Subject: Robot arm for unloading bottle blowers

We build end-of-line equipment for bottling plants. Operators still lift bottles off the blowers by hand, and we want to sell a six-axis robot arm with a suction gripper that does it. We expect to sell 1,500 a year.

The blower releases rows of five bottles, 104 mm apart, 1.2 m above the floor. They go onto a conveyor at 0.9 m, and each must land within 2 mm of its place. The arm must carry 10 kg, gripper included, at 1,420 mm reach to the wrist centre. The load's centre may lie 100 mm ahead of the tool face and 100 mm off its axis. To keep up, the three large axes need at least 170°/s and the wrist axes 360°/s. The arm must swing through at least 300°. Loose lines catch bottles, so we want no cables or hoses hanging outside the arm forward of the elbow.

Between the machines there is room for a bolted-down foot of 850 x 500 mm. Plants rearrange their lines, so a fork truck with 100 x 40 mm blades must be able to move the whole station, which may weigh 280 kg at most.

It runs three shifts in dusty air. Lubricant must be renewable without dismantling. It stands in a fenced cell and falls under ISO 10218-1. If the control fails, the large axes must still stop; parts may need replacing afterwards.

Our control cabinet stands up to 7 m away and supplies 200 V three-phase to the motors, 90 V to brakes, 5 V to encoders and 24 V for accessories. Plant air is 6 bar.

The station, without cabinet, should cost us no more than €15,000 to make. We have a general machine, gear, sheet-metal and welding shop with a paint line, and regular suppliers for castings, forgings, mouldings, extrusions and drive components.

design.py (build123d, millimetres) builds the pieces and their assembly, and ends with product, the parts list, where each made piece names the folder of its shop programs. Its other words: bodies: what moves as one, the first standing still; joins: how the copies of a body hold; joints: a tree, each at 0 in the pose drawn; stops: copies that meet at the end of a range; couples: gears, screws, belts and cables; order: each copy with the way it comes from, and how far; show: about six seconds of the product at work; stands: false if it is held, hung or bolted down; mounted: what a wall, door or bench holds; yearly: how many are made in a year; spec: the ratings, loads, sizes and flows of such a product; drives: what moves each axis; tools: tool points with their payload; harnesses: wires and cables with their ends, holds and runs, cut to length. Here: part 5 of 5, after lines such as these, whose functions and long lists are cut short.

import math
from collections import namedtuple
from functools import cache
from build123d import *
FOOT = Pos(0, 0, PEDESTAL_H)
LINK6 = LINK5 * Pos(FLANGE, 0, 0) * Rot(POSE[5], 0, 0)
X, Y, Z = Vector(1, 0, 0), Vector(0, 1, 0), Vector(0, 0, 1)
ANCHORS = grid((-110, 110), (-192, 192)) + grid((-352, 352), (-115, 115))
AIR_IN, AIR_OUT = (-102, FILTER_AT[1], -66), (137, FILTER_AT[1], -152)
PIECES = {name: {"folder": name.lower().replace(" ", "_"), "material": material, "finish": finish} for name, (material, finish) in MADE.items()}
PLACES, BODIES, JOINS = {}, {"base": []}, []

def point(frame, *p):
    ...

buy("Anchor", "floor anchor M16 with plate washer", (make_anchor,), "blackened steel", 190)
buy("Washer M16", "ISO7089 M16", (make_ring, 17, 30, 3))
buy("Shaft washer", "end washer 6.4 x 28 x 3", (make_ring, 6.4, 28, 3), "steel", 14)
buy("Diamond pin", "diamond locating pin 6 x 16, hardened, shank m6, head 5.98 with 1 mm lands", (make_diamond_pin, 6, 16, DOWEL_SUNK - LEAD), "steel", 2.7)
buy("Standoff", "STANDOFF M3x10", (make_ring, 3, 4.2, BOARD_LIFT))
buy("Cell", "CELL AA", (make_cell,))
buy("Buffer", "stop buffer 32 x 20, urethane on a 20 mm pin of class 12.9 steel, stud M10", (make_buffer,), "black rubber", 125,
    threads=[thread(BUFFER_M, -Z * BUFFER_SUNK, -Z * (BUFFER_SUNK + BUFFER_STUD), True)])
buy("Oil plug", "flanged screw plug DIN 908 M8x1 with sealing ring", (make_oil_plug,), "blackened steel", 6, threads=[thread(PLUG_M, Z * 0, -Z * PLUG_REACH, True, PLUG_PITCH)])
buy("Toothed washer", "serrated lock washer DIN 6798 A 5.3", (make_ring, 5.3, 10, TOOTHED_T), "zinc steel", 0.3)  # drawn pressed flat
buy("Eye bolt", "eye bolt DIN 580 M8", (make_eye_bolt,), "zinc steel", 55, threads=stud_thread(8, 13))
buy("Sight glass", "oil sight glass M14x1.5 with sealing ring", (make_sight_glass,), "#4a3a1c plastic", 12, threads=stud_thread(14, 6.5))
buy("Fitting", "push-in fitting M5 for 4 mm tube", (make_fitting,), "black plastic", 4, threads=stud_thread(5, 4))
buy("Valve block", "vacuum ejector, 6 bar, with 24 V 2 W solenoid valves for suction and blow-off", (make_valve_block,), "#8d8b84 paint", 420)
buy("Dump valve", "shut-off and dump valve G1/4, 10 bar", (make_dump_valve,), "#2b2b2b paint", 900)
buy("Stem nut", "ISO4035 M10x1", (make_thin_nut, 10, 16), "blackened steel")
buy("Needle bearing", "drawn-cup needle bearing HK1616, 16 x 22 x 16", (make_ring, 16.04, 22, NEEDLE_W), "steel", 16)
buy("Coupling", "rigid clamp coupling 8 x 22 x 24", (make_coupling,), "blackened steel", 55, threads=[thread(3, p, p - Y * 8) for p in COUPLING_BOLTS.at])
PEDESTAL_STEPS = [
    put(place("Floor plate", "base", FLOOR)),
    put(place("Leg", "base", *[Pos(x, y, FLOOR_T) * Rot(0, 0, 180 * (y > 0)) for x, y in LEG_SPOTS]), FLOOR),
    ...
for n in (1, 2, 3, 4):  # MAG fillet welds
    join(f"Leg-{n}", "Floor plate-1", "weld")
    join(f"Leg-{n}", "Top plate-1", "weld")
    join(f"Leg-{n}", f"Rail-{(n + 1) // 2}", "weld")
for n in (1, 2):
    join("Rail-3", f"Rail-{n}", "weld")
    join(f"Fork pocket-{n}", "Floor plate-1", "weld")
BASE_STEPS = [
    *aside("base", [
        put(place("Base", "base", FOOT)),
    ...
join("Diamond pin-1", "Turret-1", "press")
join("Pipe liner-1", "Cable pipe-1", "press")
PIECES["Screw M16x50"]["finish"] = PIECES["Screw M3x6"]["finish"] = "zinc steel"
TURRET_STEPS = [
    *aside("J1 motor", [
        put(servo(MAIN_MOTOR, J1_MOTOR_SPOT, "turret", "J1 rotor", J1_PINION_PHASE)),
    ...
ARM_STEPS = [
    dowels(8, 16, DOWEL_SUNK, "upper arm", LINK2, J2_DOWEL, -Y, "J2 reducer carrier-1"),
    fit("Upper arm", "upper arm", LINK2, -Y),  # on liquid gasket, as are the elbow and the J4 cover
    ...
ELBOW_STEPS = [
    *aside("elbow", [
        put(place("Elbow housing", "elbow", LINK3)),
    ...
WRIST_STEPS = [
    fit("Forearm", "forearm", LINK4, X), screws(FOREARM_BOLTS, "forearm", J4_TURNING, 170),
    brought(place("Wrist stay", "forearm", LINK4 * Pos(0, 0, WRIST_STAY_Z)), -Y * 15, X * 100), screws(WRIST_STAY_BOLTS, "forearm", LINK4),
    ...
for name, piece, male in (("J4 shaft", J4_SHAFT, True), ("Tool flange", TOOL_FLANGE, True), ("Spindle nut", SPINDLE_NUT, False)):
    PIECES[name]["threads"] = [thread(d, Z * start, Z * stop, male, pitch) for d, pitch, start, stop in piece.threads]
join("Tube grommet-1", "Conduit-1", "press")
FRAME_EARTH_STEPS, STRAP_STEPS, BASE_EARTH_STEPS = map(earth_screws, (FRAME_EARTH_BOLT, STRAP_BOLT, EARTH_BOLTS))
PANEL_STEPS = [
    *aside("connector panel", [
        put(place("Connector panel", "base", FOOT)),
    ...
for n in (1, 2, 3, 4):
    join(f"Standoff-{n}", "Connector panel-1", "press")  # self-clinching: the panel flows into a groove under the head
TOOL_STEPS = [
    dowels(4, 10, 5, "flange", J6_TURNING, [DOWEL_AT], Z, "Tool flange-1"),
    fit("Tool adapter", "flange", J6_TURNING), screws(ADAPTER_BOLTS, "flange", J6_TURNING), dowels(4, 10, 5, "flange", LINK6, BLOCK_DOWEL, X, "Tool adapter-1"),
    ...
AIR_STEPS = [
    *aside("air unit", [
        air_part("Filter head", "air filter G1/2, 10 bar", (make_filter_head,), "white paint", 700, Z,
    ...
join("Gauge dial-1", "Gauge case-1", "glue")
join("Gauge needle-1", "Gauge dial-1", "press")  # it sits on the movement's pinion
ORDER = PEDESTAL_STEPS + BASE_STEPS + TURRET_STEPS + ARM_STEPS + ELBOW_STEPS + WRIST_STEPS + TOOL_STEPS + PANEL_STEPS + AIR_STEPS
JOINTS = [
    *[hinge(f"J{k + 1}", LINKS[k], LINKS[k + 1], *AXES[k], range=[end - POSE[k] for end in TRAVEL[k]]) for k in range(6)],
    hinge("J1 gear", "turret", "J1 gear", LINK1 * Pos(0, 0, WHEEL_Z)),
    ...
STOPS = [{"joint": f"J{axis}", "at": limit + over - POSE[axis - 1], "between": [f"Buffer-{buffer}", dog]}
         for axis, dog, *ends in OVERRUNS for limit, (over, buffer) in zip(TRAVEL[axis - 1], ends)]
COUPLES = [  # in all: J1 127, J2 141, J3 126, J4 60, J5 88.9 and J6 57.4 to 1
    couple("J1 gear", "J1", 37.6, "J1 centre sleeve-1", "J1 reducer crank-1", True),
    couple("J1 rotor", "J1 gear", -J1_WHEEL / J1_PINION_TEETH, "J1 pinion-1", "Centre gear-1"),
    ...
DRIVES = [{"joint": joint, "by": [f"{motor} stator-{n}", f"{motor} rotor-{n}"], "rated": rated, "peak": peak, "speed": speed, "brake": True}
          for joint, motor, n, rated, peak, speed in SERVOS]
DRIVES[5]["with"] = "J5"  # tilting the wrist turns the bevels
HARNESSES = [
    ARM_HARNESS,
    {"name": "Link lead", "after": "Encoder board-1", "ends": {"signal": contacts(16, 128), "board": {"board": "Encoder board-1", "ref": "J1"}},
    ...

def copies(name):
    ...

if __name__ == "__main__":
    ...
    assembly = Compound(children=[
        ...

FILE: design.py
        *copies("Oil plug"),  # Oil plug
        *copies("Washer M16"),  # Washer M16
        *copies("Main motor stator"),  # Main motor stator
        *copies("Main motor rotor"),  # Main motor rotor
        *copies("Main motor bearing"),  # Main motor bearing
        *copies("Main motor seal"),  # Main motor seal
        *copies("Main motor brake"),  # Main motor brake
        *copies("Main motor encoder"),  # Main motor encoder
        *copies("Main motor cap"),  # Main motor cap
        *copies("Shaft washer"),  # Shaft washer
        *copies("O-ring 112"),  # O-ring 112
        *copies("Eye bolt"),  # Eye bolt
        *copies("J2 reducer case"),  # J2 reducer case
        *copies("J2 reducer carrier"),  # J2 reducer carrier
        *copies("J2 reducer crank"),  # J2 reducer crank
        *copies("J2 reducer disc A"),  # J2 reducer disc A
        *copies("J2 reducer disc B"),  # J2 reducer disc B
        *copies("J2 reducer main bearing"),  # J2 reducer main bearing
        *copies("O-ring 134"),  # O-ring 134
        *copies("J2 input gear"),  # J2 input gear
        *copies("Dowel 8x16"),  # Dowel 8x16
        *copies("J3 reducer case"),  # J3 reducer case
        *copies("J3 reducer carrier"),  # J3 reducer carrier
        *copies("J3 reducer crank"),  # J3 reducer crank
        *copies("J3 reducer disc A"),  # J3 reducer disc A
        *copies("J3 reducer disc B"),  # J3 reducer disc B
        *copies("J3 reducer main bearing"),  # J3 reducer main bearing
        *copies("O-ring 102"),  # O-ring 102
        *copies("Bearing RB7013 inner ring"),  # Bearing RB7013 inner ring
        *copies("Bearing RB7013 outer ring"),  # Bearing RB7013 outer ring
        *copies("Shim 70x75x0.5"),  # Shim 70x75x0.5
        *copies("Key 8x7x20"),  # Key 8x7x20
        *copies("J4 ring gear"),  # J4 ring gear
        *copies("Lock nut KM13"),  # Lock nut KM13
        *copies("Lip seal 80x95x8"),  # Lip seal 80x95x8
        *copies("J4 pinion"),  # J4 pinion
        *copies("Bearing 7204 inner ring"),  # Bearing 7204 inner ring
        *copies("Bearing 7204 outer ring"),  # Bearing 7204 outer ring
        *copies("Lock nut KM4"),  # Lock nut KM4
        *copies("O-ring 44"),  # O-ring 44
        *copies("J4 motor stator"),  # J4 motor stator
        *copies("J4 motor rotor"),  # J4 motor rotor
        *copies("J4 motor bearing"),  # J4 motor bearing
        *copies("J4 motor seal"),  # J4 motor seal
        *copies("J4 motor brake"),  # J4 motor brake
        *copies("J4 motor encoder"),  # J4 motor encoder
        *copies("J4 motor cap"),  # J4 motor cap
        *copies("O-ring 52"),  # O-ring 52
        *copies("Lip seal 60x72x7"),  # Lip seal 60x72x7
        *copies("J3 motor stator"),  # J3 motor stator
        *copies("J3 motor rotor"),  # J3 motor rotor
        *copies("J3 motor bearing"),  # J3 motor bearing
        *copies("J3 motor seal"),  # J3 motor seal
        *copies("J3 motor brake"),  # J3 motor brake
        *copies("J3 motor encoder"),  # J3 motor encoder
        *copies("J3 motor cap"),  # J3 motor cap
        *copies("J3 input gear"),  # J3 input gear
        *copies("O-ring 82"),  # O-ring 82
        *copies("Valve block"),  # Valve block
        *copies("Bearing RA7008 inner ring"),  # Bearing RA7008 inner ring
        *copies("Bearing RA7008 outer ring"),  # Bearing RA7008 outer ring
        *copies("Lip seal 77x85x4"),  # Lip seal 77x85x4
        *copies("Lip seal 50x58x4"),  # Lip seal 50x58x4
        *copies("Dowel 4x20"),  # Dowel 4x20
        *copies("O-ring 65"),  # O-ring 65
        *copies("Bevel shaft"),  # Bevel shaft
        *copies("Shim 20x25x0.5"),  # Shim 20x25x0.5
        *copies("Bearing 7904 inner ring"),  # Bearing 7904 inner ring
        *copies("Bearing 7904 outer ring"),  # Bearing 7904 outer ring
        *copies("Shim 20x25x3"),  # Shim 20x25x3
        *copies("O-ring 79"),  # O-ring 79
        *copies("Lip seal 65x72x4"),  # Lip seal 65x72x4
        *copies("Bearing RA6008 inner ring"),  # Bearing RA6008 inner ring
        *copies("Bearing RA6008 outer ring"),  # Bearing RA6008 outer ring
        *copies("Shim 55x65x0.5"),  # Shim 55x65x0.5
        *copies("Key 5x5x18"),  # Key 5x5x18
        *copies("Bevel ring"),  # Bevel ring
        *copies("J5 ring gear"),  # J5 ring gear
        *copies("J6 ring gear"),  # J6 ring gear
        *copies("Lock nut KM2"),  # Lock nut KM2
        *copies("Needle bearing"),  # Needle bearing
        *copies("J5 pinion"),  # J5 pinion
        *copies("Bearing 7201 inner ring"),  # Bearing 7201 inner ring
        *copies("Bearing 7201 outer ring"),  # Bearing 7201 outer ring
        *copies("Key 4x4x14"),  # Key 4x4x14
        *copies("J6 pinion"),  # J6 pinion
        *copies("Lock nut KM1"),  # Lock nut KM1
        *copies("Dowel 4x10"),  # Dowel 4x10
        *copies("Conduit"),  # Conduit
        *copies("Tube grommet"),  # Tube grommet
        *copies("Bulkhead O-ring"),  # Bulkhead O-ring
        *copies("Wrist motor stator"),  # Wrist motor stator
        *copies("Wrist motor rotor"),  # Wrist motor rotor
        *copies("Wrist motor bearing"),  # Wrist motor bearing
        *copies("Wrist motor seal"),  # Wrist motor seal
        *copies("Wrist motor brake"),  # Wrist motor brake
        *copies("Wrist motor encoder"),  # Wrist motor encoder
        *copies("Wrist motor cap"),  # Wrist motor cap
        *copies("O-ring 32"),  # O-ring 32
        *copies("Coupling"),  # Coupling
        *copies("Bearing 686 inner ring"),  # Bearing 686 inner ring
        *copies("Bearing 686 outer ring"),  # Bearing 686 outer ring
        *copies("Cover O-ring"),  # Cover O-ring
        *copies("Sight glass"),  # Sight glass
        *copies("Toothed washer"),  # Toothed washer
        *copies("Standoff"),  # Standoff
        *copies("Main socket"),  # Main socket
        *copies("Battery box"),  # Battery box
        *copies("Cell"),  # Cell
        *copies("Battery lid"),  # Battery lid
        *copies("Main plug"),  # Main plug
        *copies("Plug gland"),  # Plug gland
        *copies("Plug latch"),  # Plug latch
        *copies("Gallery plug"),  # Gallery plug
        *copies("Fitting"),  # Fitting
        *copies("Cup stem"),  # Cup stem
        *copies("Suction cup"),  # Suction cup
        *copies("Stem nut"),  # Stem nut
        *copies("Stem elbow"),  # Stem elbow
        *copies("Filter head"),  # Filter head
        *copies("Filter bowl"),  # Filter bowl
        *copies("Filter indicator"),  # Filter indicator
        *copies("Indicator dial"),  # Indicator dial
        *copies("Regulator"),  # Regulator
        *copies("Gauge case"),  # Gauge case
        *copies("Gauge dial"),  # Gauge dial
        *copies("Gauge needle"),  # Gauge needle
        *copies("Inlet elbow"),  # Inlet elbow
        *copies("Outlet elbow"),  # Outlet elbow
        *copies("Dump valve"),  # Dump valve
        *copies("Screw M4x10"),  # Screw M4x10
        *copies("Screw M12x25"),  # Screw M12x25
        *copies("Screw M5x12"),  # Screw M5x12
        *copies("Screw M8x55"),  # Screw M8x55
        *copies("Screw M8x50"),  # Screw M8x50
        *copies("Screw M10x35"),  # Screw M10x35
        *copies("Screw M3x6"),  # Screw M3x6
        *copies("Screw M16x50"),  # Screw M16x50
        *copies("Screw M6x20"),  # Screw M6x20
        *copies("Screw M8x25"),  # Screw M8x25
        *copies("Screw M6x16"),  # Screw M6x16
        *copies("Screw M8x12"),  # Screw M8x12
        *copies("Screw M6x40"),  # Screw M6x40
        *copies("Screw M10x12"),  # Screw M10x12
        *copies("Screw M5x25"),  # Screw M5x25
        *copies("Screw M5x16"),  # Screw M5x16
        *copies("Screw M5x20"),  # Screw M5x20
        *copies("Screw M4x12"),  # Screw M4x12
        *copies("Screw M8x30"),  # Screw M8x30
        *copies("Screw M5x10"),  # Screw M5x10
        *copies("Screw M6x70"),  # Screw M6x70
        *copies("Screw M6x12"),  # Screw M6x12
        *copies("Screw M4x8"),  # Screw M4x8
        *copies("Screw M4x45"),  # Screw M4x45
        *copies("Screw M4x20"),  # Screw M4x20
        *copies("Screw M6x25"),  # Screw M6x25
        *copies("Screw M3x12"),  # Screw M3x12
        *copies("Screw M3x10"),  # Screw M3x10
        *copies("Screw M4x25"),  # Screw M4x25
        *copies("Screw M6x100"),  # Screw M6x100
        *copies("Screw M5x8"),  # Screw M5x8
        *copies("Screw M5x50"),  # Screw M5x50
    ])

product = {
    "name": "Six-axis handling robot, 10 kg, 1420 mm",
    "yearly": 1500,
    "pieces": PIECES, "bodies": BODIES, "joins": JOINS, "order": ORDER,
    "joints": JOINTS, "stops": STOPS, "couples": COUPLES, "drives": DRIVES, "harnesses": HARNESSES,
    "tools": [{"on": "Tool flange-1", "at": point(LINK6, 0, 0, 0), "payload_kg": 10}],
    "stands": False, "mounted": ["Floor plate-1", *[f"Anchor-{n + 1}" for n in range(len(ANCHORS))]],  # inside a fenced cell, which is its guard
    "show": [
        {"move": {"J1": 33, "J2": 46, "J3": -12, "J5": -44, "J6": 7}, "seconds": 1.3},
        {"move": {"J2": 16, "J3": -6, "J5": -20}, "seconds": 0.8},
        {"move": {"J1": -137, "J4": 90, "J5": 45, "J6": -83}, "seconds": 1.6},
        {"move": {"J2": 62, "J3": 8, "J4": 0, "J5": 10, "J6": 97}, "seconds": 1.2},
        {"move": {"J1": 0, "J2": 0, "J3": 0, "J5": 0, "J6": 0}, "seconds": 1.5}],
    "spec": {"grams": 130000 + 108000 + 5000,  # the arm, with the pedestal and the tool estimated
             "loads": [{"on": "Tool flange-1", "newtons": 100, "way": [0, 0, -1], "at": point(LINK6, 0, 0, 0)}],
             "flows": [{"of": "air", "bar": 6, "in": point(FOOT, *(Z * 3 + AIR_IN)), "out": point(FOOT, *(Z * 3 + AIR_OUT)), "bore": 5}]},
}
